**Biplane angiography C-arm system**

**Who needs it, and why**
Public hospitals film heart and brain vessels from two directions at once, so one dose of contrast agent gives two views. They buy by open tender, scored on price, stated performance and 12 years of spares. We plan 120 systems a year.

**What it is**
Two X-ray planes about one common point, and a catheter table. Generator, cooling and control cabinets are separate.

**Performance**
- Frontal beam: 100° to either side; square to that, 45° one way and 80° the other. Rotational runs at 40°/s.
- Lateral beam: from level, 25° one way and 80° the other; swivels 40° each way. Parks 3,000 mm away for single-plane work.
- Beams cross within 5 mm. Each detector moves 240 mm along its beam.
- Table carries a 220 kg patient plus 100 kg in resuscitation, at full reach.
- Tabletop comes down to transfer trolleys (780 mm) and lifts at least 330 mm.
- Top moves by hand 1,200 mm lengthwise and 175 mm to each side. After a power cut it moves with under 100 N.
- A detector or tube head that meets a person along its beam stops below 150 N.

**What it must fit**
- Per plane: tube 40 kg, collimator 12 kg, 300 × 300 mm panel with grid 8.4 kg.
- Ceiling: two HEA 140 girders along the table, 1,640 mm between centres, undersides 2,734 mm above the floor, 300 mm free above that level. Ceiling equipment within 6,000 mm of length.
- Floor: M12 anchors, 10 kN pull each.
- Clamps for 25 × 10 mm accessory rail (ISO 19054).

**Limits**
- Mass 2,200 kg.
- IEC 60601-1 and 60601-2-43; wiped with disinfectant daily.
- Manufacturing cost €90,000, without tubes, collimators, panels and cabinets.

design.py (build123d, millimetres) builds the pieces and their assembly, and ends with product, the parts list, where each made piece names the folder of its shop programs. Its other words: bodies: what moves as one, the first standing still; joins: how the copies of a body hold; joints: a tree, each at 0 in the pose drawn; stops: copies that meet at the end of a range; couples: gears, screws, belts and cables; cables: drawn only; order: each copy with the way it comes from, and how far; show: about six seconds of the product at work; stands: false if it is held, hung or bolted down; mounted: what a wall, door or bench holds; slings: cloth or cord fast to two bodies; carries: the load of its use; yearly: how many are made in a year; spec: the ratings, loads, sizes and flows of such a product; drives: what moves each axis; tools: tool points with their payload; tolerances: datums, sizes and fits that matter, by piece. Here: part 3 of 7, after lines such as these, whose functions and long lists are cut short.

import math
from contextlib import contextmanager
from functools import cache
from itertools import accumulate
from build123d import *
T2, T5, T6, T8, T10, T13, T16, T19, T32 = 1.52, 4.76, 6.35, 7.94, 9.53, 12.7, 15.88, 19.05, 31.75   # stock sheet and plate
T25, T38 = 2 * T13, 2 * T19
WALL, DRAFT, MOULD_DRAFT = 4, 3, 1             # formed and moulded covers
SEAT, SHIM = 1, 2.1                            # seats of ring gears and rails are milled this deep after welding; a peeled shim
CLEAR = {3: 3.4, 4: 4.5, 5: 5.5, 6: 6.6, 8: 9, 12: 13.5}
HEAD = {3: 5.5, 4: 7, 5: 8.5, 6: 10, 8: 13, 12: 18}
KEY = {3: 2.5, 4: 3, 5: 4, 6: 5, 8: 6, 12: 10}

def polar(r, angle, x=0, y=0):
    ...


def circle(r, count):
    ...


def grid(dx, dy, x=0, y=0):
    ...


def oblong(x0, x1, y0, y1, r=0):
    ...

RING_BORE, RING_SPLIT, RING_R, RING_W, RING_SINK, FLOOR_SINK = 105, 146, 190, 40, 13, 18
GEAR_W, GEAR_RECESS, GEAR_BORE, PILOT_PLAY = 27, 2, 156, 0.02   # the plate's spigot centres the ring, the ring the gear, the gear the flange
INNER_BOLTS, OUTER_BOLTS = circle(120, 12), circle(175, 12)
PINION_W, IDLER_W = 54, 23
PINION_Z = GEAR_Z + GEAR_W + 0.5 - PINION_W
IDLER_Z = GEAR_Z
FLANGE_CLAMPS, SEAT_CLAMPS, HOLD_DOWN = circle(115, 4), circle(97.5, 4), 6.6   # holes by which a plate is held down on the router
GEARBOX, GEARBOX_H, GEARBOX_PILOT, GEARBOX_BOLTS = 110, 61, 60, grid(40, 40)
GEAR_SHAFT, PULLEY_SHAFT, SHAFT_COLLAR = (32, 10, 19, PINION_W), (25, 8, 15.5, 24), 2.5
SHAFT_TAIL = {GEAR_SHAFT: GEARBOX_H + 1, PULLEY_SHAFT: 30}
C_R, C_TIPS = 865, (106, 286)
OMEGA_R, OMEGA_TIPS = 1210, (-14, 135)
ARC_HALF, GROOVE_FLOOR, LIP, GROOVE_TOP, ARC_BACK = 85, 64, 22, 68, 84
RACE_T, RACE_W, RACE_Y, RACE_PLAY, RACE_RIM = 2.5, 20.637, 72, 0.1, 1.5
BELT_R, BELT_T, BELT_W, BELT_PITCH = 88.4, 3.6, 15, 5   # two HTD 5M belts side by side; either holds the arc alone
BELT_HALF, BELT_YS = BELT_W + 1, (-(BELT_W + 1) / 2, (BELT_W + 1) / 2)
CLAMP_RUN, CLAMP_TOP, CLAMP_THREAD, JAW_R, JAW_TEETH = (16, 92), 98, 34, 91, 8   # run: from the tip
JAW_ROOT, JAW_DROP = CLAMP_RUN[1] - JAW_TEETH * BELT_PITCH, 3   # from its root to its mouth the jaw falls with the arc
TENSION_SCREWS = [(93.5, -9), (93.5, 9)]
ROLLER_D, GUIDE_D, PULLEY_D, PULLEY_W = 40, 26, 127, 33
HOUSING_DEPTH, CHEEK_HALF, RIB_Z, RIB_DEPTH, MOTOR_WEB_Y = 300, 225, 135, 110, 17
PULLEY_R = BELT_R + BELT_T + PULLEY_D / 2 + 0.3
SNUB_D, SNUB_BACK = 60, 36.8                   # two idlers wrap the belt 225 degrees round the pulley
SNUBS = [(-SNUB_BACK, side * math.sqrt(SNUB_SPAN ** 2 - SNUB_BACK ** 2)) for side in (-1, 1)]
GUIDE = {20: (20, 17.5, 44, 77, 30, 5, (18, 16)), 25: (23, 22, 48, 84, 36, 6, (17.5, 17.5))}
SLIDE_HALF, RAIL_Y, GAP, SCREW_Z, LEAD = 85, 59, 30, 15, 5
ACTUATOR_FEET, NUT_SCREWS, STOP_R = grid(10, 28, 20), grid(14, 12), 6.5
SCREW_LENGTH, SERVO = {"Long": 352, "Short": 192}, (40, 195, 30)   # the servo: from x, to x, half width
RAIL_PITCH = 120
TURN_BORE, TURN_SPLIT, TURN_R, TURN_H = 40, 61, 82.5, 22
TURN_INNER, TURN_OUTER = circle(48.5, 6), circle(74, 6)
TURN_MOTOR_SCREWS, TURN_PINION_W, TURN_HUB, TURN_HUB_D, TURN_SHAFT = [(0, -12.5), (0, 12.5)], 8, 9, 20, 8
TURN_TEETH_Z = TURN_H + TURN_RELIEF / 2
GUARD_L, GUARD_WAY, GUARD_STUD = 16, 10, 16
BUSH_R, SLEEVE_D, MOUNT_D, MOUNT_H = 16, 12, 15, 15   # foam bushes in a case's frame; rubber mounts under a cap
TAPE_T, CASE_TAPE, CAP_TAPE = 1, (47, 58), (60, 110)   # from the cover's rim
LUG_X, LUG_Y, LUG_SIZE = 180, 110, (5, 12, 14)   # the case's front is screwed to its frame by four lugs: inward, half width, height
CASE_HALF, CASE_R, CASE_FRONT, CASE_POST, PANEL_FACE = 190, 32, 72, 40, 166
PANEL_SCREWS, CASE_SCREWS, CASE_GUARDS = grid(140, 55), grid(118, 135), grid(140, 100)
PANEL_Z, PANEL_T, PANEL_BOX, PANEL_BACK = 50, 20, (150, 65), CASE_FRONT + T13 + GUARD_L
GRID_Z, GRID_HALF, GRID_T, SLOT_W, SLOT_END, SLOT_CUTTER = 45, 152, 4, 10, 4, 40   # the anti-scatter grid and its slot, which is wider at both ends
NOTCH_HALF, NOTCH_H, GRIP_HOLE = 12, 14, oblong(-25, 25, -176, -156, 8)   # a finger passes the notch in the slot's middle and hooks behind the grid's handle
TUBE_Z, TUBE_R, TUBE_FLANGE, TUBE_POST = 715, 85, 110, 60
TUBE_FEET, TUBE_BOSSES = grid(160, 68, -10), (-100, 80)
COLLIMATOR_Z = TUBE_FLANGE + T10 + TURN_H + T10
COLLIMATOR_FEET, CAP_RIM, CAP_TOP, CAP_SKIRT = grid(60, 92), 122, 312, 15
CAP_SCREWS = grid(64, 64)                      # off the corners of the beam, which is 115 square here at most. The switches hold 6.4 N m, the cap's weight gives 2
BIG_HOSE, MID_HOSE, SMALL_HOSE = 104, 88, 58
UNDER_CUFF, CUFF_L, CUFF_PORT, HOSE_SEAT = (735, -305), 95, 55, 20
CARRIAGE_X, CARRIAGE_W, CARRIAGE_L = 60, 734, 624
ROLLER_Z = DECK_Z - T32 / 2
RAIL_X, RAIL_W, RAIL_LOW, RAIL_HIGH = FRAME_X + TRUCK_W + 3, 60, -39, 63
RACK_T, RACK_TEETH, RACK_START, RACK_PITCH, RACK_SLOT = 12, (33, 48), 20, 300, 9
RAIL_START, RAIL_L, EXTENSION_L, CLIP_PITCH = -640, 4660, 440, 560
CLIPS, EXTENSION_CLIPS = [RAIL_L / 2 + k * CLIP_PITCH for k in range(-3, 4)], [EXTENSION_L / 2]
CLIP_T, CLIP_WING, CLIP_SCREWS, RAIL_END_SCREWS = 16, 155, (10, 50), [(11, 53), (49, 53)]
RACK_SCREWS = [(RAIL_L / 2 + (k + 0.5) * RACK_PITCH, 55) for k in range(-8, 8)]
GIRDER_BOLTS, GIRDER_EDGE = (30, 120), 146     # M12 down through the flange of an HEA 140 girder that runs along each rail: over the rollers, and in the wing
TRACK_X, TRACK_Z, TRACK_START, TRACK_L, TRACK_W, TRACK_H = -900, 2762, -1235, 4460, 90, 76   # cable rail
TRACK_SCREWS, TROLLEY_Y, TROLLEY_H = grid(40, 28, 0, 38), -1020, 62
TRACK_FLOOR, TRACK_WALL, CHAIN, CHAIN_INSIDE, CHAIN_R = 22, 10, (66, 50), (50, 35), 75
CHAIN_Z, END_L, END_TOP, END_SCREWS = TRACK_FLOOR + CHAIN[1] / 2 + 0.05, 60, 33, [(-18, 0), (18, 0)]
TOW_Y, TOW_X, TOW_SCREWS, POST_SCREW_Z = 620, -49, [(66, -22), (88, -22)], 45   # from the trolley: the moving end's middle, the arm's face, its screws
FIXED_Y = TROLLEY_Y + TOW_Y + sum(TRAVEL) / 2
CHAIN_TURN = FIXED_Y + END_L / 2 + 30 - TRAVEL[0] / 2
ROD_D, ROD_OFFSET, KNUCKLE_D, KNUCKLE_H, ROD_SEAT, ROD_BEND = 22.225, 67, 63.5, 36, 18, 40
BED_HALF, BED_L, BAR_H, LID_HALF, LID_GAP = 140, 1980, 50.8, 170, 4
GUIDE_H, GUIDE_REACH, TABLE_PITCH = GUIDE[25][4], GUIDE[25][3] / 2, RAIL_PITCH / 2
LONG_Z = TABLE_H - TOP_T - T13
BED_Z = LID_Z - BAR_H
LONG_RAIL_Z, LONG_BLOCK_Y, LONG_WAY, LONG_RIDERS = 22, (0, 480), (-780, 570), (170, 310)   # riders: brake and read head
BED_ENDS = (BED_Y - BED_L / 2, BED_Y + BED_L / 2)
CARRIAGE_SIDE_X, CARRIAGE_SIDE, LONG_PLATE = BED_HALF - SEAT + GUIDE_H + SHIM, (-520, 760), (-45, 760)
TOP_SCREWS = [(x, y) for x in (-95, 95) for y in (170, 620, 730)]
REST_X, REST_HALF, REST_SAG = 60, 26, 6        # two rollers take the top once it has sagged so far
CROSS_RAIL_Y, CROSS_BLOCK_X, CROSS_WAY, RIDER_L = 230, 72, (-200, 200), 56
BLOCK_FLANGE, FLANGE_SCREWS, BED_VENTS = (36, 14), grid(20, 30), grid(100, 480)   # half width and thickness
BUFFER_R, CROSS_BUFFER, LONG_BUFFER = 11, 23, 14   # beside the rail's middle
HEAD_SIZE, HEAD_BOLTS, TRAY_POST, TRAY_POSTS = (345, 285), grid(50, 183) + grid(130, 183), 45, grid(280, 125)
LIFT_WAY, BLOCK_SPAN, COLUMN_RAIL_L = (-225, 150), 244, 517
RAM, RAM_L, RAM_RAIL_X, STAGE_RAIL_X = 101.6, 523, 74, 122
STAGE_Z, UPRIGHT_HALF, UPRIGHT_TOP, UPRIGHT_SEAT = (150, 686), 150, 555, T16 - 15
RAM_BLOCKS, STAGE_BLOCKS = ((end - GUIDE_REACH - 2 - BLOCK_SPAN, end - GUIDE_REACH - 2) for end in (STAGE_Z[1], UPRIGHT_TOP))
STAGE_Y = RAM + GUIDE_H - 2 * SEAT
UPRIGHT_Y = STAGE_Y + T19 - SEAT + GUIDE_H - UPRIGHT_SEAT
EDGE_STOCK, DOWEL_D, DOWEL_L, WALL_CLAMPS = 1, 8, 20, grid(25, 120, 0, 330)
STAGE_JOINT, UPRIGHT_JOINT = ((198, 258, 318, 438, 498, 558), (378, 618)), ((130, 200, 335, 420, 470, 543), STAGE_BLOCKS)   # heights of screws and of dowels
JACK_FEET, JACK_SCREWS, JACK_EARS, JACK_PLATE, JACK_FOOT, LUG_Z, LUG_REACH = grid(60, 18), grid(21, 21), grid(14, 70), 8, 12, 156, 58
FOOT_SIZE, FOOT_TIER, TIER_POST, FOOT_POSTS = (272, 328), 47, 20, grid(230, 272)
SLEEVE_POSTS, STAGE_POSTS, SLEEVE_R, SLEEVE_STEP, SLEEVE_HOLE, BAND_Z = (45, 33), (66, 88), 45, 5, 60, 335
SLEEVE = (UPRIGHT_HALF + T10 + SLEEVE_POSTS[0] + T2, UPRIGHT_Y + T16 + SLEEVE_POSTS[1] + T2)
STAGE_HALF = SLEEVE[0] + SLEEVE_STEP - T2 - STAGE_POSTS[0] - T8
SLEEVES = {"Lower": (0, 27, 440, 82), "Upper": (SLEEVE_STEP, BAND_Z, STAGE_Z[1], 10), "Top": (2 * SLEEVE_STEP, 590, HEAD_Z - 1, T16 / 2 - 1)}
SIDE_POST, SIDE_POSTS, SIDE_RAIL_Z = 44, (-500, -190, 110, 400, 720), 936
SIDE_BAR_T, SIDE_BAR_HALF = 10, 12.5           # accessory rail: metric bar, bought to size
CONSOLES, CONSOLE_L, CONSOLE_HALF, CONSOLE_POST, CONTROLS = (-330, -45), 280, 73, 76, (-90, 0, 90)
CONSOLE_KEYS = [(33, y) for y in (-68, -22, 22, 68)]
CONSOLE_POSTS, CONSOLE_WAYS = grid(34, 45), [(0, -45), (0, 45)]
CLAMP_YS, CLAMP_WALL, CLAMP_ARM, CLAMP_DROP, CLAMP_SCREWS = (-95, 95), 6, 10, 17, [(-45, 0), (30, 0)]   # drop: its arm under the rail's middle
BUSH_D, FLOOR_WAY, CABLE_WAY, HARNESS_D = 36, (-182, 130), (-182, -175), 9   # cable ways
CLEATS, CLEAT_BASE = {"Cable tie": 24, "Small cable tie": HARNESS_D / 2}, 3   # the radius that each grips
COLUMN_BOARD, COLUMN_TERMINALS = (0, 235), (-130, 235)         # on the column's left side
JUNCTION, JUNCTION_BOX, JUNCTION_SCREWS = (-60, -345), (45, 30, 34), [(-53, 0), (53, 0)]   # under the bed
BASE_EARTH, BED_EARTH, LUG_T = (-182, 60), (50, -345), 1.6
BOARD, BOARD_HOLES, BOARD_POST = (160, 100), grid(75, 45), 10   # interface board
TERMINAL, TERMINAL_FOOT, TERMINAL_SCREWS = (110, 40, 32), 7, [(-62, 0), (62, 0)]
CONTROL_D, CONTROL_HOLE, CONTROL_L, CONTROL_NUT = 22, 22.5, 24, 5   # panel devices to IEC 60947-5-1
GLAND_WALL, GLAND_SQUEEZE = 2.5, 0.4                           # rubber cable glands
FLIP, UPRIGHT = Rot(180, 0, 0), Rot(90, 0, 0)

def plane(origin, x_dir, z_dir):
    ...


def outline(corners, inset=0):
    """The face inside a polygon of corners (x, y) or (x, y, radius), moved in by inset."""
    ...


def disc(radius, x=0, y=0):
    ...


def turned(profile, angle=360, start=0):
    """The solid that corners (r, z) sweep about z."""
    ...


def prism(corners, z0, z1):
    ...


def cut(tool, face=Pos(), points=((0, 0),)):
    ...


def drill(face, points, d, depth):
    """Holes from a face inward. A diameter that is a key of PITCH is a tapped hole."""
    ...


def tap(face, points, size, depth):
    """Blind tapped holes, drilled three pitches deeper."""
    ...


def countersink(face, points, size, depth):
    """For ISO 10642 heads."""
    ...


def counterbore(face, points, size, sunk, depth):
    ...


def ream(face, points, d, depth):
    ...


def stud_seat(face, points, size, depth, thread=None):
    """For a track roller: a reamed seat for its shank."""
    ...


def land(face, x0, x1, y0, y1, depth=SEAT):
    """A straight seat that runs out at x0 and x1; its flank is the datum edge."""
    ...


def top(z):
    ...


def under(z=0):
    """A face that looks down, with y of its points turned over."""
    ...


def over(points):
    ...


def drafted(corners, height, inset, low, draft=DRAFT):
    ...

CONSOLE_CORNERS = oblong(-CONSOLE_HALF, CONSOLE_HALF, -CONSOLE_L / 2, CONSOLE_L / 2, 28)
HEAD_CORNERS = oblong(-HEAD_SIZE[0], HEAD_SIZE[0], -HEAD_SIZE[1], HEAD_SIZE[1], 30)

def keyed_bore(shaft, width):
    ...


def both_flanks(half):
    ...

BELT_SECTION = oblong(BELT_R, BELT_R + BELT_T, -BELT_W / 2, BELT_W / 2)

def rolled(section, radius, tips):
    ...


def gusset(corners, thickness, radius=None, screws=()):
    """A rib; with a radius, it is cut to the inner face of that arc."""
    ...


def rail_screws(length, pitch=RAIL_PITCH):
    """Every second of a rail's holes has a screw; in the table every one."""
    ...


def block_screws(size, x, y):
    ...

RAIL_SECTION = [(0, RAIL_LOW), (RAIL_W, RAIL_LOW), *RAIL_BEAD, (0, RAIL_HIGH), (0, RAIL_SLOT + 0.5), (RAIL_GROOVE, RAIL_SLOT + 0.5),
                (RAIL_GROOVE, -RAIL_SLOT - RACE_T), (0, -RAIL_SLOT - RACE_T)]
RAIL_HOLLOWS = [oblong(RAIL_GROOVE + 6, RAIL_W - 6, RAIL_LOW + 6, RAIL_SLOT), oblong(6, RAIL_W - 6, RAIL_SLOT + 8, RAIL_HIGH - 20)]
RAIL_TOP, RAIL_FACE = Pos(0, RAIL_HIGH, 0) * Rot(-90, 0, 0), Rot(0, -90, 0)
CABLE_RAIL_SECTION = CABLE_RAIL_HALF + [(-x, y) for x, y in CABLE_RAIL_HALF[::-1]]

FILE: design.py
def ceiling_rail(length, clips, rack=()):
    with BuildPart() as part:
        extrude(outline(RAIL_SECTION) - [outline(hollow) for hollow in RAIL_HOLLOWS], length)
        drill(RAIL_TOP, [(x, -z) for z in clips for x in CLIP_SCREWS], 8, 20)
        tap(top(length), RAIL_END_SCREWS, 8, 20)
        tap(under(), over(RAIL_END_SCREWS), 8, 20)
        if rack:
            tap(RAIL_FACE, rack, 5, 13)
    return part.part


def make_ceiling_rail():
    return ceiling_rail(RAIL_L, CLIPS)


def make_rack_rail():
    return ceiling_rail(RAIL_L, CLIPS, RACK_SCREWS)


def make_rail_extension():
    return ceiling_rail(EXTENSION_L, EXTENSION_CLIPS)


def make_rail_race():
    with BuildPart() as part:
        extrude(outline(oblong(0, T19, -RACE_T, 0)), RAIL_L)
    return part.part


def wing():
    high = RAIL_HIGH + CLIP_T
    return [(RAIL_W + 22, RAIL_HIGH - 34, 6), (CLIP_WING, RAIL_HIGH - 2, 4), (CLIP_WING - 4, high, 3)], high


def girder_holes(thread=None):
    (thread or drill)(RAIL_TOP * top(CLIP_T), [(GIRDER_BOLTS[0], -T32 / 2)], 12, CLIP_T)
    drill(RAIL_TOP * top(CLIP_T), [(GIRDER_BOLTS[1], -T32 / 2)], 12, 45)


def make_clip():
    tip, high = wing()
    with BuildPart() as part:
        extrude(outline([(0, high), (0, RAIL_HIGH), (RAIL_W + 1, RAIL_HIGH), (RAIL_W + 1, RAIL_HIGH - 34), *tip]), T32)
        countersink(RAIL_TOP * top(CLIP_T), [(x, -T32 / 2) for x in CLIP_SCREWS], 8, CLIP_T)
        girder_holes()
    return part.part


def make_cable_rail_bracket():
    """Lies under the girder like a clip, and rises between it and the trolley's way."""
    out, low, high = CARRIAGE_X - RAIL_X - TRACK_X - TRACK_W / 2, TRACK_Z - ROLLER_Z, RAIL_HIGH + CLIP_T
    post = out + TRACK_W / 2 - MID_HOSE / 2 - 8
    with BuildPart() as part:
        extrude(outline([(0, high), (0, RAIL_HIGH), (RAIL_W + 1, RAIL_HIGH), (RAIL_W + 20, RAIL_HIGH - 12, 10), (post, RAIL_HIGH - 12, 25), (post, low + 8, 6), (out, low + 8),
                         (out, low + TRACK_H - 8), (GIRDER_EDGE, low + TRACK_H - 8, 10), (GIRDER_EDGE, high, 4)]), T32)
        countersink(RAIL_TOP * top(CLIP_T), [(x, -T32 / 2) for x in CLIP_SCREWS], 8, CLIP_T)
        girder_holes()
    return part.part


def make_end_bracket():
    tip, high = wing()
    with BuildPart() as part:
        extrude(outline([(-105, high, 4), (-100, RAIL_HIGH - 20, 10), (-4, RAIL_HIGH - 24, 6), (2, -22, 10), (RAIL_W - 12, -22, 10), *tip]), T32)
        countersink(top(T32), RAIL_END_SCREWS, 8, T32)
        countersink(under(), over(RAIL_END_SCREWS), 8, T32)
        girder_holes(tap)
    return part.part


def make_cable_rail():
    with BuildPart() as part:
        extrude(outline(CABLE_RAIL_SECTION), TRACK_L)
        drill(Pos(TRACK_W / 2, POST_SCREW_Z, TRACK_START + TRACK_L - FIXED_Y) * Rot(0, 90, 0), END_SCREWS, 5, TRACK_WALL)
        tap(top(TRACK_L), TRACK_SCREWS, 5, 14)
    return part.part


def make_cable_rail_cap():
    with BuildPart() as part:
        extrude(outline(oblong(-TRACK_W / 2, TRACK_W / 2, 0, TRACK_H, 3)), T5)
        drill(top(T5), TRACK_SCREWS, CLEAR[5], T5)
    return part.part


def make_trolley():
    """Slides in the cable rail's slot; z = 0 is the rail's underside."""
    with BuildPart() as part:
        add(turned([(0, -1), (MID_HOSE / 2 + 5, -1, 6), (MID_HOSE / 2 + 5, -TROLLEY_H), (MID_HOSE / 2 + 0.2, -TROLLEY_H), (MID_HOSE / 2 + 0.2, HOSE_SEAT - TROLLEY_H),
                    (MID_HOSE / 2 - 4, HOSE_SEAT - TROLLEY_H), (MID_HOSE / 2 - 4, -7), (0, -7)]))
        add(UPRIGHT * prism(both_flanks([(-2, 8.6), (6, 8.6), (6, 16.6), (14, 16.6)]), -35, 35).rotate(Axis.Z, 90))
        add(prism([(-MID_HOSE / 2, 0), (TOW_X + 10, 20), (TOW_X + 10, 100), (TOW_X, 100), (TOW_X, 0)], -36, -8))
        cut(UPRIGHT * prism(oblong(-32, 32, HOSE_SEAT - TROLLEY_H + 1, -7, 8), -MID_HOSE, 0))   # the lines come in from behind
        drill(ALONG_X * top(TOW_X + 10), TOW_SCREWS, CLEAR[5], 10)
    return part.part


TAB_EDGE, TAB_R = 12, 8                        # past the screws of a chain's end; inside of the bend
TOW_TOP, POST_TOP = CHAIN_Z + END_TOP - TAB_R, CHAIN_Z + 2 * CHAIN_R - END_TOP - T5 - TAB_R   # where their bends begin
TOW_ARM = ([(END_L / 2, 0), (-END_L / 2, 0), (-END_L / 2, -12, 10), (54 - TOW_Y, -12, 20), (54 - TOW_Y, -109, 8), (100 - TOW_Y, -109, 8),
            (130 - TOW_Y, -62, 20), (END_L / 2, -62, 20)],
           [(y - TOW_Y, z - TOW_TOP) for y, z in TOW_SCREWS], -TOW_X)
CHAIN_POST = ([(END_L / 2, 0), (-END_L / 2, 0), *[(side * END_L / 2, POST_SCREW_Z - POST_TOP - 25, 5) for side in (-1, 1)]],
              [(x, POST_SCREW_Z - POST_TOP) for x, _ in END_SCREWS], TRACK_W / 2)


def chain_bracket(leg, screws, reach):
    """A leg below y = 0, and a tab bent up from it that holds an end of the chain so far from the leg's face."""
    tip, outer = T5 + reach + TAB_EDGE, TAB_R + T5
    with BuildPart() as part:
        extrude(outline(leg), T5)
        add(ALONG_X * prism([(0, 0), (outer, 0, outer), (outer, tip), (TAB_R, tip), (TAB_R, T5, TAB_R), (0, T5)], -END_L / 2, END_L / 2))
        drill(top(T5), screws, CLEAR[5], T5)
        drill(plane((0, outer, T5 + reach), (1, 0, 0), (0, 1, 0)), END_SCREWS, CLEAR[5], T5)
    return part.part


def make_tow_arm():
    return chain_bracket(*TOW_ARM)


def make_chain_post():
    return chain_bracket(*CHAIN_POST)


# ---------------------------------------------------------------- table
def make_table_base():
    with BuildPart() as part:
        extrude(outline(oblong(20 - FOOT_SIZE[0], FOOT_SIZE[0] - 20, 20 - FOOT_SIZE[1], FOOT_SIZE[1] - 20, 40)), T25)
        drill(top(T25), [FLOOR_WAY], BUSH_D, T25)
        drill(top(T25), [BASE_EARTH], 6, T25)
        countersink(under(), JACK_FEET, 8, T25)
        drill(top(T25), FOOT_POSTS, 5, T25)
        countersink(top(T25), grid(110, 268), 12, T25)   # anchors
    return part.part


def sleeve_screws(name):
    """The lower sleeve is screwed at both ends; the others hang."""
    _, low, high, margin = SLEEVES[name]
    return [(x, z) for x in (-SLEEVE_HOLE, SLEEVE_HOLE) for z in (high - margin, low + margin)[:2 if name == "Lower" else 1]]


def column_screws(x, levels):
    return [p for side in (-1, 1) for z in levels for p in block_screws(25, side * x, z)]


def rail_seats(face, x0, x1, y, edge, start, length, depth):
    """A rebate out to each edge, with the tapped holes of a size 25 rail at -y and +y."""
    for side in (-1, 1):
        land(face, x0, x1, *sorted((side * (y - GUIDE[25][0] / 2 - PILOT_PLAY), side * (edge + 2))))
        drill(face, [(start + x, side * y) for x in rail_screws(length, TABLE_PITCH)], 6, depth)


def wall_edges(face, span, half, thickness, joint_holes):
    """Both upright edges of a wall, milled to size, with the screws and dowels of its side plates."""
    screws, dowels = joint_holes
    for side in (-1, 1):
        land(face, *span, *sorted((side * half, side * (half + 18))), thickness + 0.3)
        edge = plane((side * (half + EDGE_STOCK), 0, thickness / 2), (0, 1, 0), (side, 0, 0))
        tap(edge, [(z, 0) for z in screws], 8, 18)
        ream(edge, [(z, 0) for z in dowels], DOWEL_D, 15)


def lap_points(y, heights):
    return [(side * y, z) for side in (-1, 1) for z in heights]


def lap_holes(y, thickness, joint_holes):
    """In a side plate, over the edges of two walls."""
    drill(top(thickness), lap_points(y, joint_holes[0]), CLEAR[8], thickness)
    ream(top(thickness), lap_points(y, joint_holes[1]), DOWEL_D, thickness)


INNER_FACE = under() * Rot(0, 0, -90)          # of a wall, with x upward


def make_upright():
    """Its lower corners lead it in between the column's sides."""
    half, span = UPRIGHT_HALF + EDGE_STOCK, (T25 + 1, UPRIGHT_TOP)
    corners = [(half - 5, span[0]), (half, span[0] + 30), (half, span[1])]
    with BuildPart() as part:
        extrude(outline(corners + [(-x, z) for x, z in corners[::-1]]), T16)
        cut(prism(oblong(-27, 27, -27, 27, 6), 0, T16), points=[(x, RAM_BLOCKS[0]) for x in (-RAM_RAIL_X, RAM_RAIL_X)])   # a key reaches the ram's lower blocks
        for side in (-1, 1):
            land(INNER_FACE, *span, *sorted((side * (STAGE_RAIL_X - GUIDE[25][2] / 2 - 0.5), side * (half + 2))), UPRIGHT_SEAT)
        wall_edges(INNER_FACE, span, UPRIGHT_HALF, T16, UPRIGHT_JOINT)
        drill(top(T16), column_screws(STAGE_RAIL_X, STAGE_BLOCKS) + WALL_CLAMPS, CLEAR[6], T16)
        drill(top(T16), sleeve_screws("Lower"), 5, T16)
    return part.part


def make_column_side():
    half = UPRIGHT_Y + T16 + 5
    with BuildPart() as part:
        extrude(outline(oblong(-half, half, T25, UPRIGHT_TOP)) - outline(oblong(-20, 20, 0, T25 + 16, 8)), T10)   # the jack's cord passes the notch
        lap_holes(UPRIGHT_Y + T16 / 2, T10, UPRIGHT_JOINT)
        drill(top(T10), sleeve_screws("Lower"), 5, T10)
        drill(Pos(*COLUMN_BOARD, T10) * Rot(0, 0, 90), BOARD_HOLES, 3, T10)
        drill(Pos(*COLUMN_TERMINALS, T10) * Rot(0, 0, 90), TERMINAL_SCREWS, 5, T10)
    return part.part


def make_stage_wall():
    """The stage's rails lie on it, and the ram's blocks behind it."""
    half, outer_face = STAGE_HALF + EDGE_STOCK, top(T19) * Rot(0, 0, 90)
    with BuildPart() as part:
        extrude(outline(oblong(-half, half, *STAGE_Z)), T19)
        rail_seats(outer_face, *STAGE_Z, STAGE_RAIL_X, half, STAGE_Z[0], COLUMN_RAIL_L, T19)
        wall_edges(outer_face, STAGE_Z, STAGE_HALF, T19, STAGE_JOINT)
        for x in (-RAM_RAIL_X, RAM_RAIL_X):
            land(INNER_FACE, *STAGE_Z, x - GUIDE[25][2] / 2 - 0.5, x + GUIDE[25][2] / 2 + 0.5)
        drill(top(T19), column_screws(RAM_RAIL_X, RAM_BLOCKS) + WALL_CLAMPS, CLEAR[6], T19)
        drill(top(T19), sleeve_screws("Upper"), 5, T19)
    return part.part


def make_stage_side():
    half = STAGE_Y + T19 + 2
    with BuildPart() as part:
        extrude(outline(oblong(-half, half, *STAGE_Z, 4)) - [outline(oblong(-75, 75, z, z + 150, 40)) for z in (STAGE_Z[0] + 80, STAGE_Z[1] - 230)], T8)
        lap_holes(STAGE_Y + T19 / 2, T8, STAGE_JOINT)
        drill(top(T8), sleeve_screws("Upper"), 5, T8)
    return part.part


def make_stage_lug():
    with BuildPart() as part:
        extrude(outline([(-28, LUG_REACH, 6), (28, LUG_REACH, 6), (45, STAGE_Y), (-45, STAGE_Y)]), T10)
        drill(top(T10), JACK_EARS[1::2], 8, T10)
    return part.part


def make_ram():
    corners = oblong(-RAM, RAM, -RAM, RAM)
    with BuildPart() as part:
        extrude(outline(corners) - outline(corners, T13), RAM_L)
        for side in (-1, 1):
            rail_seats(plane((0, side * RAM, 0), (0, 0, 1), (0, side, 0)), 0, RAM_L, RAM_RAIL_X, RAM, 0, COLUMN_RAIL_L, T13)
    return part.part


def sleeve_corners(grown):
    return oblong(-SLEEVE[0] - grown, SLEEVE[0] + grown, -SLEEVE[1] - grown, SLEEVE[1] + grown, SLEEVE_R + T2 + grown)


def sleeve_faces(grown):
    """The four walls, each with x along it and y up."""
    return [Rot(0, 0, 90 * k) * UPRIGHT * top(SLEEVE[1 - k % 2] + grown) for k in range(4)]


def make_ram_cap():
    with BuildPart() as part:
        extrude(outline(sleeve_corners(2 * SLEEVE_STEP - T2)), T16)
        drill(top(T16), [CABLE_WAY], BUSH_D, T16)
        drill(top(T16), HEAD_BOLTS, 12, T16)
        countersink(top(T16), JACK_SCREWS, 8, T16)
        for face in sleeve_faces(2 * SLEEVE_STEP - T2):
            tap(face, [(x, T16 / 2) for x in (-SLEEVE_HOLE, SLEEVE_HOLE)], 5, 10)
    return part.part


def sleeve_panel(grown, low, high, margin):
    """A quarter of a sleeve, about its own half height; the seams lie in the middle of the walls."""
    half = (high - low) / 2
    with BuildPart() as part:
        add(prism(outline(sleeve_corners(grown)) - outline(sleeve_corners(grown - T2)), -half, half))
        add(prism(oblong(0.5, 400, 0.5, 400), -high, high), mode=Mode.INTERSECT)
        for face in sleeve_faces(grown):
            drill(face, grid(SLEEVE_HOLE, half - margin), CLEAR[5], T2)
    return part.part


def make_lower_sleeve():
    return sleeve_panel(*SLEEVES["Lower"])


def make_upper_sleeve():
    return sleeve_panel(*SLEEVES["Upper"])


def make_top_sleeve():
    return sleeve_panel(*SLEEVES["Top"])


CROSS_L = 2 * (CROSS_WAY[1] + CROSS_BLOCK_X + GUIDE_REACH)
LONG_L = LONG_WAY[1] - LONG_WAY[0] + LONG_BLOCK_Y[1] - LONG_BLOCK_Y[0] + 2 * GUIDE_REACH
CROSS_STOPS = grid(CROSS_L / 2 + BUFFER_R, CROSS_RAIL_Y - CROSS_BUFFER)
LONG_STOPS = [(side * (LONG_L / 2 + BUFFER_R), LONG_RAIL_Z + LONG_BUFFER) for side in (-1, 1)]
CROSS_RIDERS = [*[("Cross block", at) for at in grid(CROSS_BLOCK_X, CROSS_RAIL_Y)], ("Cross brake", (0, -CROSS_RAIL_Y)), ("Cross read head", (0, CROSS_RAIL_Y))]
CROSS_PLATE_SCREWS = [(x + dx, y + dy) for _, (x, y) in CROSS_RIDERS for dx, dy in FLANGE_SCREWS]


def make_head_plate():
    with BuildPart() as part:
        extrude(outline(HEAD_CORNERS), T19)
        rail_seats(top(T19), -HEAD_SIZE[0], HEAD_SIZE[0], CROSS_RAIL_Y, HEAD_SIZE[1], -CROSS_L / 2, CROSS_L, T19)
        drill(top(T19), [CABLE_WAY], BUSH_D, T19)
        countersink(top(T19), HEAD_BOLTS, 12, T19)
        drill(top(T19), CROSS_STOPS, 8, T19)
        drill(top(T19), TRAY_POSTS, 5, T19)
    return part.part


def make_cross_plate():
    """The bed's floor. With bars and lid it is a box of 8,100,000 mm4, which bears 7,000 N m at 35 MPa."""
    with BuildPart() as part:
        extrude(outline(oblong(-BED_HALF, BED_HALF, *BED_ENDS)), T16)
        for y in (-CROSS_RAIL_Y, CROSS_RAIL_Y):
            land(under(), -BED_HALF, BED_HALF, y - BLOCK_FLANGE[0] - 0.5, y + BLOCK_FLANGE[0] + PILOT_PLAY)
        drill(top(T16), [*CROSS_PLATE_SCREWS, BED_EARTH], 6, T16)
        drill(Pos(*JUNCTION, T16), JUNCTION_SCREWS, 5, T16)
        drill(top(T16), BED_VENTS, HOLD_DOWN, T16)
    return part.part


def make_bed_bar():
    """Its holes lie evenly about its middle, so that it serves on both sides."""
    with BuildPart() as part:
        extrude(outline(oblong(-BED_L / 2, BED_L / 2, 0, BAR_H)), T16)
        land(top(T16), -BED_L / 2, BED_L / 2, LONG_RAIL_Z - GUIDE[25][0] / 2 - PILOT_PLAY, BAR_H + 2)
        drill(top(T16), [(y - LONG_L / 2, LONG_RAIL_Z) for y in rail_screws(LONG_L, TABLE_PITCH)], 6, T16)
        drill(top(T16), LONG_STOPS, 8, T16)
    return part.part


def make_bed_end():
    return gusset(oblong(T16 - BED_HALF, BED_HALF - T16, 0, BAR_H), T10)


def make_bed_lid():
    return gusset(oblong(-LID_HALF, LID_HALF, *BED_ENDS, 10), T10)


def make_roller_stand():
    with BuildPart() as part:
        extrude(outline([(-REST_HALF, -45), (REST_HALF, -45), (REST_HALF, 16, 10), (-REST_HALF, 16, 10)]), T38)
        stud_seat(top(T38), [(0, 0)], 18, T38)
    return part.part


def make_long_plate():
    with BuildPart() as part:
        extrude(outline(oblong(-CARRIAGE_SIDE_X - T16, CARRIAGE_SIDE_X + T16, *LONG_PLATE, 5)), T13)
        countersink(under(), over(TOP_SCREWS), 8, T13)
    return part.part


def make_carriage_side():
    """Runs on forward under the side rail."""
    low = BED_Z + LONG_RAIL_Z - GUIDE[25][2] / 2 - 4
    with BuildPart() as part:
        extrude(outline([(CARRIAGE_SIDE[0], low + 36, 10), (-60, low, 200), (CARRIAGE_SIDE[1], low, 10), (CARRIAGE_SIDE[1], LONG_Z), (CARRIAGE_SIDE[0], LONG_Z, 10)]), T16)
        drill(top(T16), [p for y in LONG_BLOCK_Y + LONG_RIDERS for p in block_screws(25, y, BED_Z + LONG_RAIL_Z)], CLEAR[6], T16)
        drill(top(T16), [(y, SIDE_RAIL_Z) for y in SIDE_POSTS], 8, T16)
    return part.part


def make_side_rail():
    """The 25 x 10 accessory rail of DIN EN ISO 19054, from bar of that size."""
    with BuildPart() as part:
        extrude(outline(oblong(SIDE_POSTS[0] - 40, SIDE_POSTS[-1] + 40, -SIDE_BAR_HALF, SIDE_BAR_HALF)), SIDE_BAR_T)
        countersink(top(SIDE_BAR_T), [(y, 0) for y in SIDE_POSTS], 8, SIDE_BAR_T)
    return part.part


def make_console_base():
    with BuildPart() as part:
        add(prism(CONSOLE_CORNERS, -T5, 0))
        countersink(under(-T5), CONSOLE_POSTS, 5, T5)
        drill(top(0), [(x, y) for y in CLAMP_YS for x, _ in CLAMP_SCREWS], 6, T5)
        drill(top(0), CONSOLE_WAYS, BUSH_D, T5)
    return part.part


def make_console_panel():
    """Takes the hand's force from the controls to the posts; the shell is only a skin."""
    with BuildPart() as part:
        extrude(outline(oblong(-45, 45, CONTROLS[0] - 22, CONTROLS[-1] + 22, 10)), T5)
        drill(top(T5), [(0, y) for y in CONTROLS], CONTROL_HOLE, T5)
        drill(top(T5), CONSOLE_KEYS, CLEAR[5], T5)
        countersink(top(T5), CONSOLE_POSTS, 5, T5)
    return part.part


def make_interface_board():
    with BuildPart() as part:
        extrude(outline(oblong(-BOARD[0] / 2, BOARD[0] / 2, -BOARD[1] / 2, BOARD[1] / 2)), 1.6)
        drill(top(1.6), BOARD_HOLES, 3.2, 1.6)
    return part.part


# ---------------------------------------------------------------- bought parts; tapped holes are (face, points, size, depth)
def socket(z, size):
    cut(prism([polar(KEY[size] / math.sqrt(3), 60 * k) for k in range(6)], z - 0.55 * size, z))


def shank(size, length, start=0):
    return [(0, -length), (size / 2 - 0.6, -length), (size / 2, 0.6 - length), (size / 2, -start)]


def make_cap_screw(size, length):
    with BuildPart() as part:
        add(turned([*shank(size, length), (HEAD[size] / 2, 0), (HEAD[size] / 2, 0.9 * size), (HEAD[size] / 2 - 0.1 * size, size), (0, size)]))
        socket(size, size)
    return part.part


def make_countersunk_screw(size, length):
    with BuildPart() as part:
        add(turned([*shank(size, length, 0.62 * size), (1.12 * size, 0), (0, 0)]))
        cut(prism([polar(0.36 * size, 60 * k) for k in range(6)], -0.4 * size, 0))
    return part.part


def make_button_screw(length, size=5):
    r, height = {5: 4.75, 8: 7}[size], 0.55 * size
    with BuildPart() as part:
        add(turned([*shank(size, length), (r, 0), (r, 0.15 * height), (0.905 * r, 0.4 * height), (0.41 * r, height), (0, height)]))
        cut(prism([polar(0.35 * size, 60 * k) for k in range(6)], 0.15 * size, height))
    return part.part


def make_dowel():
    with BuildPart() as part:
        extrude(disc(DOWEL_D / 2), DOWEL_L)
        chamfer(part.edges().filter_by(GeomType.CIRCLE), 0.8)
    return part.part


def make_set_screw():
    with BuildPart() as part:
        add(turned([(0, -6), (1.5, -6), (2, -5.5), (2, 0), (0, 0)]))
        cut(prism([polar(1.15, 60 * k) for k in range(6)], -2.3, 0))
    return part.part


def make_nut(size, flats, height):
    with BuildPart() as part:
        extrude(outline(circle(flats / math.sqrt(3), 6)) - disc(size / 2), height)
    return part.part


def make_ring(bore, outside, height):
    with BuildPart() as part:
        extrude(disc(outside / 2) - disc(bore / 2), height)
    return part.part


def make_sunk_washer(size, outside, height):
    with BuildPart() as part:
        extrude(disc(outside / 2), height)
        countersink(top(height), [(0, 0)], size, height)
    return part.part


POST = {3: (5.5, 6, 6), 5: (8, 10, 10), 8: (13, 12, 14)}   # across flats, stud, tapped depth


def post_taps(size, length):
    return top(length), [(0, 0)], size, min(POST[size][2], length - 1)


def make_post(size, length, tapped=None):
    flats, stud, _ = POST[size]
    with BuildPart() as part:
        extrude(outline([polar(flats / math.sqrt(3), 60 * k) for k in range(6)]), length)
        add(prism(disc(size / 2), -stud, 0))
        drill(*post_taps(tapped or size, length))
    return part.part


def bearing_ring(bore, split, outside, height, inner):
    middle, ridge = height / 2, height / 6
    race = lambda r: [(r, 0), (r, middle - ridge), (r + ridge, middle), (r, middle + ridge), (r, height)]
    return turned([(bore, 0), *race(split), (bore, height)] if inner else [(outside, 0), *race(split + 0.05), (outside, height)])


SLEW_RING = (RING_BORE, RING_SPLIT, RING_R, RING_W)
SLEW_OUTER_TAPS, FLOOR_INNER_TAPS = (top(RING_W), OUTER_BOLTS, 12, 30), (under(), INNER_BOLTS, 12, 30)


def make_slew_inner():
    with BuildPart() as part:
        add(bearing_ring(*SLEW_RING, inner=True))
        counterbore(top(RING_W), INNER_BOLTS, 12, RING_SINK, RING_W)
    return part.part


def make_slew_outer():
    with BuildPart() as part:
        add(bearing_ring(*SLEW_RING, inner=False))
        drill(*SLEW_OUTER_TAPS)
    return part.part


def make_floor_inner():
    with BuildPart() as part:
        add(bearing_ring(*SLEW_RING, inner=True))
        drill(*FLOOR_INNER_TAPS)
    return part.part


def make_floor_outer():
    with BuildPart() as part:
        add(bearing_ring(*SLEW_RING, inner=False))
        counterbore(under(), OUTER_BOLTS, 12, FLOOR_SINK, RING_W)
    return part.part


TURN_RING, TURN_TAPS, TURN_SUNK = (TURN_BORE, TURN_SPLIT, TURN_R, TURN_H), (under(), TURN_OUTER, 6, 14), 10


def make_turn_inner():
    with BuildPart() as part:
        add(bearing_ring(*TURN_RING, inner=True))
        counterbore(under(), TURN_INNER, 6, TURN_SUNK, TURN_H)
    return part.part


def make_turn_outer():
    with BuildPart() as part:
        add(bearing_ring(*TURN_RING, inner=False))
        drill(*TURN_TAPS)
    return part.part


GEARBOX_TAPS = (top(0), GEARBOX_BOLTS, 8, 16)


def make_gearmotor(frame, shaft):
    """Right-angle gearbox with its servo along +x; frame: the servo's flange size."""
    half, end = GEARBOX / 2, GEARBOX / 2 + 80 + frame
    along = plane((0, 0, -frame / 2 - 1), (0, 1, 0), (1, 0, 0))
    with BuildPart() as part:
        add(prism(oblong(-half, half, -half, half, 10), -GEARBOX_H, 0))
        add(prism(disc(GEARBOX_PILOT / 2), 0, 3))
        add(along * prism(oblong(-frame / 2, frame / 2, -frame / 2, frame / 2, 14), half - 5, end - 25))
        add(along * prism(disc(frame / 2 - 4), end - 25, end))   # brake and encoder
        drill(top(3), [(0, 0)], shaft[0] + 2 * SHAFT_COLLAR + 0.1, 3 + SHAFT_TAIL[shaft])
        drill(*GEARBOX_TAPS)
    return part.part


SLEW_SEAT, PULLEY_SEAT = T19 + PINION_Z, T10 + MOTOR_WEB_Y - PULLEY_W / 2
SHAFTS = {"Swing": (GEAR_SHAFT, T10 + T25 + IDLER_Z + IDLER_W - PINION_W), "Slew": (GEAR_SHAFT, SLEW_SEAT), "Roll": (GEAR_SHAFT, SLEW_SEAT), "Belt": (PULLEY_SHAFT, PULLEY_SEAT)}


def shaft_taps(shaft, seat):
    return top(seat + shaft[3] - 0.5), [(0, 0)], 8, 19


def make_output_shaft(shaft, seat):
    """A pinion, whose torque reverses, is pressed on an m6 seat with an anvil on the shaft's tail, so that the gearbox's bearings take no force; a pulley slides on."""
    (d, key_w, key_top, hub), tight, tail = shaft, shaft is GEAR_SHAFT, SHAFT_TAIL[shaft]
    r, key, collar, end = d / 2 + (0.01 if tight else -0.01), key_w / 2 - (0 if tight else 0.02), d / 2 + SHAFT_COLLAR, seat + hub - 0.5
    with BuildPart() as part:
        add(turned([(0, -tail), (collar, -tail), (collar, seat), (r, seat), (r, end - 0.8), (r - 0.8, end), (0, end)]))
        add(prism(oblong(10, key_top, -key, key), seat + 2, end - 2))
        drill(*shaft_taps(shaft, seat))
    return part.part


def make_pulley(width):
    with BuildPart() as part:
        extrude(disc(PULLEY_D / 2), width)
        keyed_bore(PULLEY_SHAFT, width)
        drill(top(width), [(0, 0)], 40, width - PULLEY_SHAFT[3])
    return part.part


def make_belt_loop():
    """The stretch of belt that runs under both idlers and over the pulley."""
    inside, (x, y) = PULLEY_D / 2 + 0.05, SNUBS[1]
    over_pulley = (disc(inside + BELT_T) - disc(inside)) & outline([(0, 0), (x, -y), (100, -y), (100, y), (x, y)])
    under_idlers = [(disc(SNUB_D / 2 + BELT_T, x, v) - disc(SNUB_D / 2, x, v)) & outline([(0, 0), (x, v), (-100, v), (-100, 0)]) for _, v in SNUBS]
    with BuildPart() as part:
        for face in (over_pulley, *under_idlers):
            add(prism(face.face(), -BELT_W / 2, BELT_W / 2))
        cut(prism(disc(OMEGA_R + BELT_R + BELT_T + 0.3, -OMEGA_R - PULLEY_R), -BELT_W, BELT_W))
    return part.part


def belt_end():
    """Corners (r, run from the tip) of what lies in a clamp, with its teeth."""
    mouth, back = CLAMP_RUN[1], JAW_R + BELT_T
    toothed = [(JAW_R + rise, mouth - (k + part) * BELT_PITCH) for k in range(JAW_TEETH) for rise, part in ((0, 0), (0, 0.4), (2, 0.55), (2, 0.85))]
    level = [*toothed, (JAW_R + 2, JAW_ROOT), (back, JAW_ROOT), (back, mouth)]
    return [(r - JAW_DROP * (run - JAW_ROOT) / (mouth - JAW_ROOT), run) for r, run in level]


CLAMP_TAPS = (top(-CLAMP_RUN[0]), TENSION_SCREWS, 5, CLAMP_THREAD)


def make_belt_clamp():
    """Slides in the belts' groove, drawn by two screws through the tip plate; a belt goes into its toothed slot from each side."""
    sole = [(BELT_R - (run - 20) / 33 + 0.03, run) for run in CLAMP_RUN]
    back = [(CLAMP_TOP - JAW_DROP, CLAMP_RUN[1]), (CLAMP_TOP, JAW_ROOT), (CLAMP_TOP, CLAMP_RUN[0])]
    side_view = lambda corners, y0, y1: FLIP * UPRIGHT * prism(corners, y0, y1)
    with BuildPart() as part:
        add(side_view([*sole, *back], 0.3 - BELT_HALF, BELT_HALF - 0.3))
        add(side_view([*[(r - 3, run) for r, run in back[::-1]], *back], -30, 30))
        for y in BELT_YS:
            cut(side_view(belt_end(), y - BELT_W / 2 - 0.2, y + BELT_W / 2 + 0.2))
        drill(*CLAMP_TAPS)
    return part.part

def belt(radius, tips):
    """It leaves the arc straight, toward each clamp."""
    inner, mouth = radius + BELT_R, (radius + JAW_R - JAW_DROP, CLAMP_RUN[1])
    lead = math.degrees(math.atan2(*mouth[::-1]) + math.acos(inner / math.hypot(*mouth)))
    end = [polar(inner + BELT_T, lead), polar(inner, lead), *[(radius + r, run) for r, run in belt_end()]]
    with BuildPart() as part:
        add(rolled(BELT_SECTION, radius, (tips[0] + lead, tips[1] - lead)))
        for tip, side in zip(tips, (1, -1)):
            add(Rot(0, 0, tip) * prism([(x, side * y) for x, y in end], -BELT_W / 2, BELT_W / 2))
    return part.part


def make_c_belt():
    return belt(C_R, C_TIPS)


def make_omega_belt():
    return belt(OMEGA_R, OMEGA_TIPS)


def make_groove_stop():
    with BuildPart() as part:
        extrude(outline(oblong(LIP + RACE_T + 1, GROOVE_TOP - RACE_T - 1, -9.5, 9.5, 2)), -25)
        chamfer(part.edges().group_by(Axis.Z)[0], 1.5)
    return part.part


END_TAPS = (top(END_TOP), END_SCREWS, 5, 9)


def make_chain_end():
    """A hollow block; the lines pass through it along x."""
    (w, h), (inside_w, inside_h) = CHAIN, CHAIN_INSIDE
    with BuildPart() as part:
        add(ALONG_X * prism(oblong(-w / 2, w / 2, -h / 2, END_TOP, 2), -END_L / 2, END_L / 2))
        cut(ALONG_X * prism(oblong(-inside_w / 2, inside_w / 2, -inside_h / 2, inside_h / 2), -END_L, END_L))
        drill(*END_TAPS)
    return part.part


def make_energy_chain():
    """x is the room's y, z = 0 the middle of the lower run."""
    def run(width, height, past):
        moving, fixed = TROLLEY_Y + TOW_Y + END_L / 2 - past, FIXED_Y + END_L / 2 - past
        turn = lambda r: [(CHAIN_TURN + r, CHAIN_R - r, r), (CHAIN_TURN + r, CHAIN_R + r, r)]
        side = [(moving, -height / 2), *turn(CHAIN_R + height / 2), (fixed, 2 * CHAIN_R + height / 2),
                (fixed, 2 * CHAIN_R - height / 2), *turn(CHAIN_R - height / 2)[::-1], (moving, height / 2)]
        return UPRIGHT * prism(side, -width / 2, width / 2)
    with BuildPart() as part:
        add(run(*CHAIN, 0))
        cut(run(*CHAIN_INSIDE, 1))
    return part.part


def make_travel_rack():
    """Toothed below, with a slotted flange for its screws above."""
    (low, high), r = RACK_TEETH, CLEAR[5] / 2
    with BuildPart() as part:
        extrude(outline([(0, low), (0, RAIL_HIGH - 1), (-5, RAIL_HIGH - 1), (-5, high), (-RACK_T, high), (-RACK_T, low)]), RAIL_L - 2 * RACK_START)
        cut(prism(oblong(-RACK_SLOT / 2, RACK_SLOT / 2, -r, r, r), -5, 0), RAIL_FACE * Pos(-RACK_START, 0, 5), RACK_SCREWS)
    return part.part


def make_roller(d, width, size, stud, step, collar=None):
    """Stud-type roller; z = 0 is the face that it is screwed against."""
    with BuildPart() as part:
        if collar:   # eccentric, to set the play
            add(prism(disc(collar[0] / 2 - 0.02), -collar[1], 0))
        add(turned([*shank(size, stud), (0.35 * d, 0), (0.35 * d, step), (d / 2 - 1, step), (d / 2, step + 1), (d / 2, step + width - 1), (d / 2 - 1, step + width), (0, step + width)]))
        socket(step + width, 8 if size > 10 else 5)
    return part.part


def guide_section(size, play=0):
    w, h = GUIDE[size][0] / 2 + play, GUIDE[size][1] + play
    half = [(w, -play), (w, h - 9), (w - 2.5, h - 6.5), (w, h - 4), (w, h)]
    return half + [(-y, z) for y, z in half[::-1]]


ALONG_X = plane((0, 0, 0), (0, 1, 0), (1, 0, 0))
GUIDE_SEAT = {20: 9, 25: 13}


def make_guide_rail(size, length, pitch=RAIL_PITCH):
    with BuildPart() as part:
        add(ALONG_X * prism(guide_section(size), 0, length))
        counterbore(top(GUIDE[size][1]), [(x, 0) for x in rail_screws(length, pitch)], GUIDE[size][5], GUIDE[size][1] - GUIDE_SEAT[size], 30)
    return part.part


def block_taps(size):
    return top(GUIDE[size][4]), block_screws(size, 0, 0), GUIDE[size][5], 2 * GUIDE[size][5]


def make_guide_block(size, length=None):
    """A block; or, with a length, a brake or read head that rides on the rail like one."""
    _, _, width, usual, height, _, _ = GUIDE[size]
    half = (length or usual) / 2
    with BuildPart() as part:
        add(prism(oblong(-half, half, -width / 2, width / 2), 5, height))
        cut(ALONG_X * prism(guide_section(size, 0.03), -usual, usual))
        drill(*block_taps(size))
    return part.part


def make_flange_block(length=2 * GUIDE_REACH):
    """Screwed from below."""
    (half, thickness), width = BLOCK_FLANGE, GUIDE[25][2]
    with BuildPart() as part:
        add(prism(oblong(-length / 2, length / 2, -width / 2, width / 2), 5, GUIDE_H))
        add(prism(oblong(-length / 2, length / 2, -half, half), GUIDE_H - thickness, GUIDE_H))
        cut(ALONG_X * prism(guide_section(25, 0.03), -length, length))
        drill(top(GUIDE_H), FLANGE_SCREWS, CLEAR[6], thickness)
    return part.part


def make_shim():
    with BuildPart() as part:
        extrude(outline(oblong(-RIDER_L / 2, RIDER_L / 2, -GUIDE[25][2] / 2, GUIDE[25][2] / 2)), SHIM)
        drill(top(SHIM), block_screws(25, 0, 0), CLEAR[6], SHIM)
    return part.part


def make_screw_servo():
    """Support bearing, belt stage and servo of a ball screw actuator; the servo reaches through a window in the plate."""
    with BuildPart() as part:
        add(prism(oblong(0, SERVO[0], -20, 20), 0, GAP - 2))
        add(prism(oblong(2, SERVO[0] - 2, -35, 35, 3), 0, 7))
        add(ALONG_X * prism(oblong(-SERVO[2], SERVO[2], GAP - 2 - 2 * SERVO[2], GAP - 2, 8), SERVO[0], SERVO[1]))
        drill(Pos(0, 0, SCREW_Z) * Rot(0, -90, 0), [(0, 0)], 12.1, 30)
        drill(top(7), ACTUATOR_FEET, CLEAR[5], 7)
    return part.part


def make_ball_screw(length):
    with BuildPart() as part:
        add(turned([(0, -30), (6, -30), (6, 0), (8, 0), (8, length), (0, length)]))
    return part.part


NUT_TAPS = (top(GAP), NUT_SCREWS, 5, 10)


def make_ball_nut():
    with BuildPart() as part:
        add(prism(oblong(-20, 20, -19, 19), 2, GAP))
        cut(Pos(0, 0, SCREW_Z) * ALONG_X * prism(disc(8.03), -20, 20))
        drill(*NUT_TAPS)
    return part.part


TURN_MOTOR_TAPS = (top(0), TURN_MOTOR_SCREWS, 3, 8)


def make_turn_motor():
    with BuildPart() as part:
        add(turned([(0, -78), (14, -78), (14, -62), (16, -62), (16, 0), (8, 0), (8, 2), (4.05, 2), (4.05, -15), (0, -15)]))
        drill(*TURN_MOTOR_TAPS)
    return part.part


def make_turn_shaft():
    with BuildPart() as part:
        add(prism(disc(3.99), -15, T10 + TURN_TEETH_Z + TURN_PINION_W))
        cut(prism(oblong(3.5, 5, -5, 5), T10 + 8, 60))
    return part.part


TUBE_FOOT, TUBE_END, TUBE_ENDS = 8, 264, [(-18, 8), (18, 8), (0, 30), (-12, -22), (12, -22)]
TUBE_TAPS = [(top(TUBE_FLANGE), TURN_INNER, 6, 13)] + [(Rot(turn, 0, 0) * top(TUBE_R + 1), [(u, 0) for u in TUBE_BOSSES], 5, 12) for turn in (90, -90)]


def make_xray_tube():
    """The anode turns about x; the beam leaves along +z."""
    with BuildPart() as part:
        add(ALONG_X * turned([(0, -260), (55, -260, 15), (55, -150), (TUBE_R - 1, -150, 12), (TUBE_R - 1, 130, 12), (0, 130)]))
        add(prism(oblong(-185, 165, -80, 80, 8), -TUBE_R, TUBE_FOOT - TUBE_R))
        add(prism(oblong(-140, 120, -45, 45), -TUBE_R, -60))
        add(prism(disc(57), 40, TUBE_FLANGE))
        for u in TUBE_BOSSES:
            add(Pos(u, 0, 0) * UPRIGHT * prism(disc(10), -TUBE_R - 1, TUBE_R + 1))
        drill(top(TUBE_FLANGE), [(0, 0)], 60, 18)   # port
        for (y, z), d in zip(TUBE_ENDS, (30, 30, 12, 16, 16)):   # high-voltage receptacles, stator socket, coolant couplings
            add(ALONG_X * prism(disc(d / 2, y, z), -TUBE_END, -200))
        drill(top(TUBE_FOOT - TUBE_R), TUBE_FEET, CLEAR[8], TUBE_FOOT)
        for taps in TUBE_TAPS:
            drill(*taps)
    return part.part


COLLIMATOR_H, COLLIMATOR_FOOT = CAP_TOP - WALL - MOUNT_H - GUARD_L - COLLIMATOR_Z, 7
COLLIMATOR_TAPS = (top(COLLIMATOR_H), CAP_SCREWS, 12, GUARD_STUD + 3)


def make_collimator():
    with BuildPart() as part:
        extrude(outline(oblong(-78, 78, -78, 78, 12)), COLLIMATOR_H)
        add(prism(oblong(-70, 70, -102, 102, 8), 0, COLLIMATOR_FOOT))
        drill(top(COLLIMATOR_FOOT), COLLIMATOR_FEET, CLEAR[6], COLLIMATOR_FOOT)
        drill(*COLLIMATOR_TAPS)
    return part.part


def make_guard_switch():
    """z = 0 is the face that it is screwed against; spring and contact lie inside."""
    with BuildPart() as part:
        add(turned([*shank(12, GUARD_STUD), (0, 0)]))
        extrude(outline(circle(17 / math.sqrt(3), 6)) - disc(4.05), 3)
        drill(top(0), [(0, 0)], 9.6, GUARD_WAY + 3)
    return part.part


PLUNGER_TAPS = (top(GUARD_L), [(0, 0)], 5, 10)


def make_guard_plunger():
    with BuildPart() as part:
        add(turned([(0, -3), (4.75, -3), (4.75, 0), (4, 0), (4, GUARD_L), (0, GUARD_L)]))
        drill(*PLUNGER_TAPS)
    return part.part


def make_guard_bush():
    """Its lips hold it in the frame."""
    with BuildPart() as part:
        add(turned([(SLEEVE_D / 2, 0), (BUSH_R - 2, 0), (BUSH_R - 2, -1), (BUSH_R + 2, -1), (BUSH_R + 2, 0), (BUSH_R + 0.1, 0), (BUSH_R + 0.1, T13), (BUSH_R + 2, T13),
                    (BUSH_R + 2, T13 + 1), (BUSH_R - 2, T13 + 1), (BUSH_R - 2, T13), (SLEEVE_D / 2, T13)]))
    return part.part


def make_guard_sleeve():
    with BuildPart() as part:
        extrude(disc(SLEEVE_D / 2), T13)
        countersink(under(), [(0, 0)], 5, T13)
    return part.part


MOUNT_TAPS = (top(MOUNT_H), [(0, 0)], 5, 7)


def make_guard_mount():
    with BuildPart() as part:
        extrude(outline(circle(MOUNT_D / math.sqrt(3), 6)), 3)
        add(turned([*shank(5, 8), (MOUNT_D / 2 - 0.5, 0), (MOUNT_D / 2 - 0.5, MOUNT_H), (0, MOUNT_H)]))
        drill(*MOUNT_TAPS)
    return part.part


def make_sensor_tape(half, radius, span):
    """All round the inside of a square cover's wall."""
    corners = oblong(-half, half, -half, half, radius)
    with BuildPart() as part:
        add(drafted(corners, span[1], WALL + 0.05, -span[0]))
        cut(drafted(corners, span[1] + 1, WALL + TAPE_T, 1 - span[0]))
    return part.part


LUG_TAPS = (under(), [(0, 0)], 4, 10)


def make_case_lug():
    """Its back leans with the case's wall."""
    (inward, half, height), wall = LUG_SIZE, CASE_HALF - WALL - LUG_X - 0.05
    with BuildPart() as part:
        add(UPRIGHT * prism([(-inward, 0), (wall, 0), (wall - height * math.tan(math.radians(DRAFT)), height), (-inward, height)], -half, half))
        drill(*LUG_TAPS)
    return part.part


PANEL_TAPS = (top(PANEL_BACK), PANEL_SCREWS, 5, 12)


def make_panel():
    """With its electronics behind it, and the grid's two guides in front."""
    (x, y), groove = PANEL_BOX, GRID_HALF + 0.3
    with BuildPart() as part:
        add(prism(oblong(-PANEL_FACE, PANEL_FACE, -PANEL_FACE, PANEL_FACE, 9), GRID_Z - 5, PANEL_Z + PANEL_T))
        add(prism(oblong(-x, x, -y, y, 6), PANEL_Z, PANEL_BACK))
        cut(prism(oblong(5 - groove, groove - 5, -CASE_HALF, CASE_HALF), 0, PANEL_Z))
        cut(prism(oblong(-groove, groove, -CASE_HALF, CASE_HALF), GRID_Z - GRID_T / 2 - 0.2, GRID_Z + GRID_T / 2 + 0.2))
        drill(*PANEL_TAPS)
    return part.part


def make_grid():
    """Its handle lies just inside the slot, so that the case can give."""
    with BuildPart() as part:
        add(prism(oblong(-GRID_HALF, GRID_HALF, -CASE_HALF + 7, GRID_HALF + 2, 3), -GRID_T / 2, GRID_T / 2))
        add(prism(oblong(-GRID_HALF, GRID_HALF, -CASE_HALF + 7, -CASE_HALF + 14, 3), 0.6 - SLOT_W / 2, SLOT_W / 2 - 0.6))
        cut(prism(GRIP_HOLE, -SLOT_W, SLOT_W))
    return part.part


def make_grid_catch():
    with BuildPart() as part:
        extrude(outline(oblong(-30, 30, GRID_HALF + 2, PANEL_FACE - 2, 1)), GRID_Z - PANEL_Z - 3)
    return part.part


def make_touch_face():
    """Its flange lies inside the case's window."""
    with BuildPart() as part:
        extrude(outline(oblong(-PANEL_FACE, PANEL_FACE, -PANEL_FACE, PANEL_FACE, 9)), WALL)
        add(prism(outline(oblong(-PANEL_FACE, PANEL_FACE, -PANEL_FACE, PANEL_FACE, 9), -5), WALL, WALL + 1))
    return part.part


def make_pad(length, width, height):
    """A key pad or a strip with round ends."""
    with BuildPart() as part:
        extrude(outline(oblong(-length / 2, length / 2, -width / 2, width / 2, width / 2 - 0.5)), height)
        chamfer(part.edges().group_by(Axis.Z)[-1], height / 3)
    return part.part


def make_control(profile):
    """A lamp, button or lever with a threaded neck: its profile above the panel."""
    with BuildPart() as part:
        add(turned([(0, -CONTROL_L), (CONTROL_D / 2, -CONTROL_L), (CONTROL_D / 2, 0), *profile]))
    return part.part


def make_stop_buffer():
    with BuildPart() as part:
        add(turned([*shank(8, 12), (BUFFER_R, 0), (BUFFER_R, 20, 2), (0, 20)]))
        socket(20, 8)
    return part.part


def make_cable_gland(leads):
    """A sleeve that seals in the hole, under a membrane that grips the leads."""
    outer = BUSH_D / 2 + GLAND_SQUEEZE
    with BuildPart() as part:
        add(turned([(0, 0), (outer - GLAND_WALL, 0), (outer - GLAND_WALL, -12), (outer - 1, -12), (outer, -10), (outer, 0), (21, 0), (21, 2), (0, 2)]))
        for x, y, d in leads:
            drill(top(2), [(x, y)], d, 2)
    return part.part


def make_terminal_block():
    length, width, height = TERMINAL
    with BuildPart() as part:
        extrude(outline(oblong(-length / 2 - 14, length / 2 + 14, -12, 12, 3)), TERMINAL_FOOT)
        extrude(outline(oblong(-length / 2, length / 2, -width / 2, width / 2, 2)), height)
        drill(top(TERMINAL_FOOT), TERMINAL_SCREWS, CLEAR[5], TERMINAL_FOOT)
    return part.part


def make_cable_tie(radius):
    """On its base; the cables pass along x."""
    with BuildPart() as part:
        extrude(outline(oblong(-12, 12, -12, 12, 3)), CLEAT_BASE)
        add(top(CLEAT_BASE + radius) * ALONG_X * prism((disc(radius + 1.5) - disc(radius + 0.1)).face(), -4, 4))
    return part.part


LAMP_SHAPE = [(14, 0), (14, 9, 7), (0, 9)]
STOP_SHAPE = [(14, 0), (14, 5), (9, 5), (9, 12), (20, 12), (20, 24, 8), (0, 24)]
STICK_SHAPE = [(20, 0), (20, 4), (7, 16), (7, 24), (14, 28), (16, 52, 8), (0, 52)]
GRIP_SHAPE = [(22, 0), (22, 6), (15, 12), (15, 26), (30, 32), (30, 50, 9), (0, 50)]


def make_buffer():
    with BuildPart() as part:
        add(turned([(7, 0), (27, 0), (24, 18, 5), (7, 18)]))
    return part.part


def make_hose_hanger():
    """About the hose, with the rod's eye above."""
    with BuildPart() as part:
        add(prism(disc(MID_HOSE / 2 + 7), -16, 16))
        add(prism(oblong(-17, 17, MID_HOSE / 2, ROD_OFFSET + 18, 6), -14, 14))
        drill(top(16), [(0, 0)], MID_HOSE + 0.1, 32)
        drill(top(16), [(0, ROD_OFFSET)], ROD_D, 32)
    return part.part


def hose_path(runs):
    """runs: points to pass, each (x, y, z) or ((x, y, z), direction); between two like directions it is straight."""
    knots = [k for k, p in enumerate(runs) if len(p) == 2]
    spots = [Vector(p[0] if len(p) == 2 else p) for p in runs]
    run = [0, *accumulate((b - a).length for a, b in zip(spots, spots[1:]))]
    return Wire([Edge.make_spline(spots[a:b + 1], [Vector(runs[k][1]).normalized() for k in (a, b)], parameters=run[a:b + 1], scale=False) for a, b in zip(knots, knots[1:])])


def stations(path, count):
    across, planes = Vector(0.3, 0.5, 0.8), []
    for k in range(count + 1):
        way = path % (k / count)
        across = (across - way * across.dot(way)).normalized()
        planes.append(Plane(path @ (k / count), across, way))
    return planes


def make_hose(d, runs):
    """Coated fabric on a wire helix: crests, with a groove between each two, and plain ends."""
    path, pitch = hose_path(runs), d / 8 + 11
    rings = stations(path, 3 * round(path.length / pitch))
    outside = Solid.make_loft([Wire.make_circle(d / 2 - pitch / 10 * (k % 3 == 2 and 2 < k < len(rings) - 2), at) for k, at in enumerate(rings)], ruled=True)
    bore = Solid.make_loft([Wire.make_circle(d / 2 - pitch / 10 - 1.5, at) for at in rings[::3]], ruled=True)
    walls = [[f for f in solid.faces() if f.geom_type != GeomType.PLANE] for solid in (outside, bore)]
    ends = [Face(a.outer_wire(), [b.outer_wire()]) for a, b in zip(*(solid.faces().filter_by(GeomType.PLANE) for solid in (outside, bore)))]
    return Solid(Shell(walls[0] + walls[1] + ends))
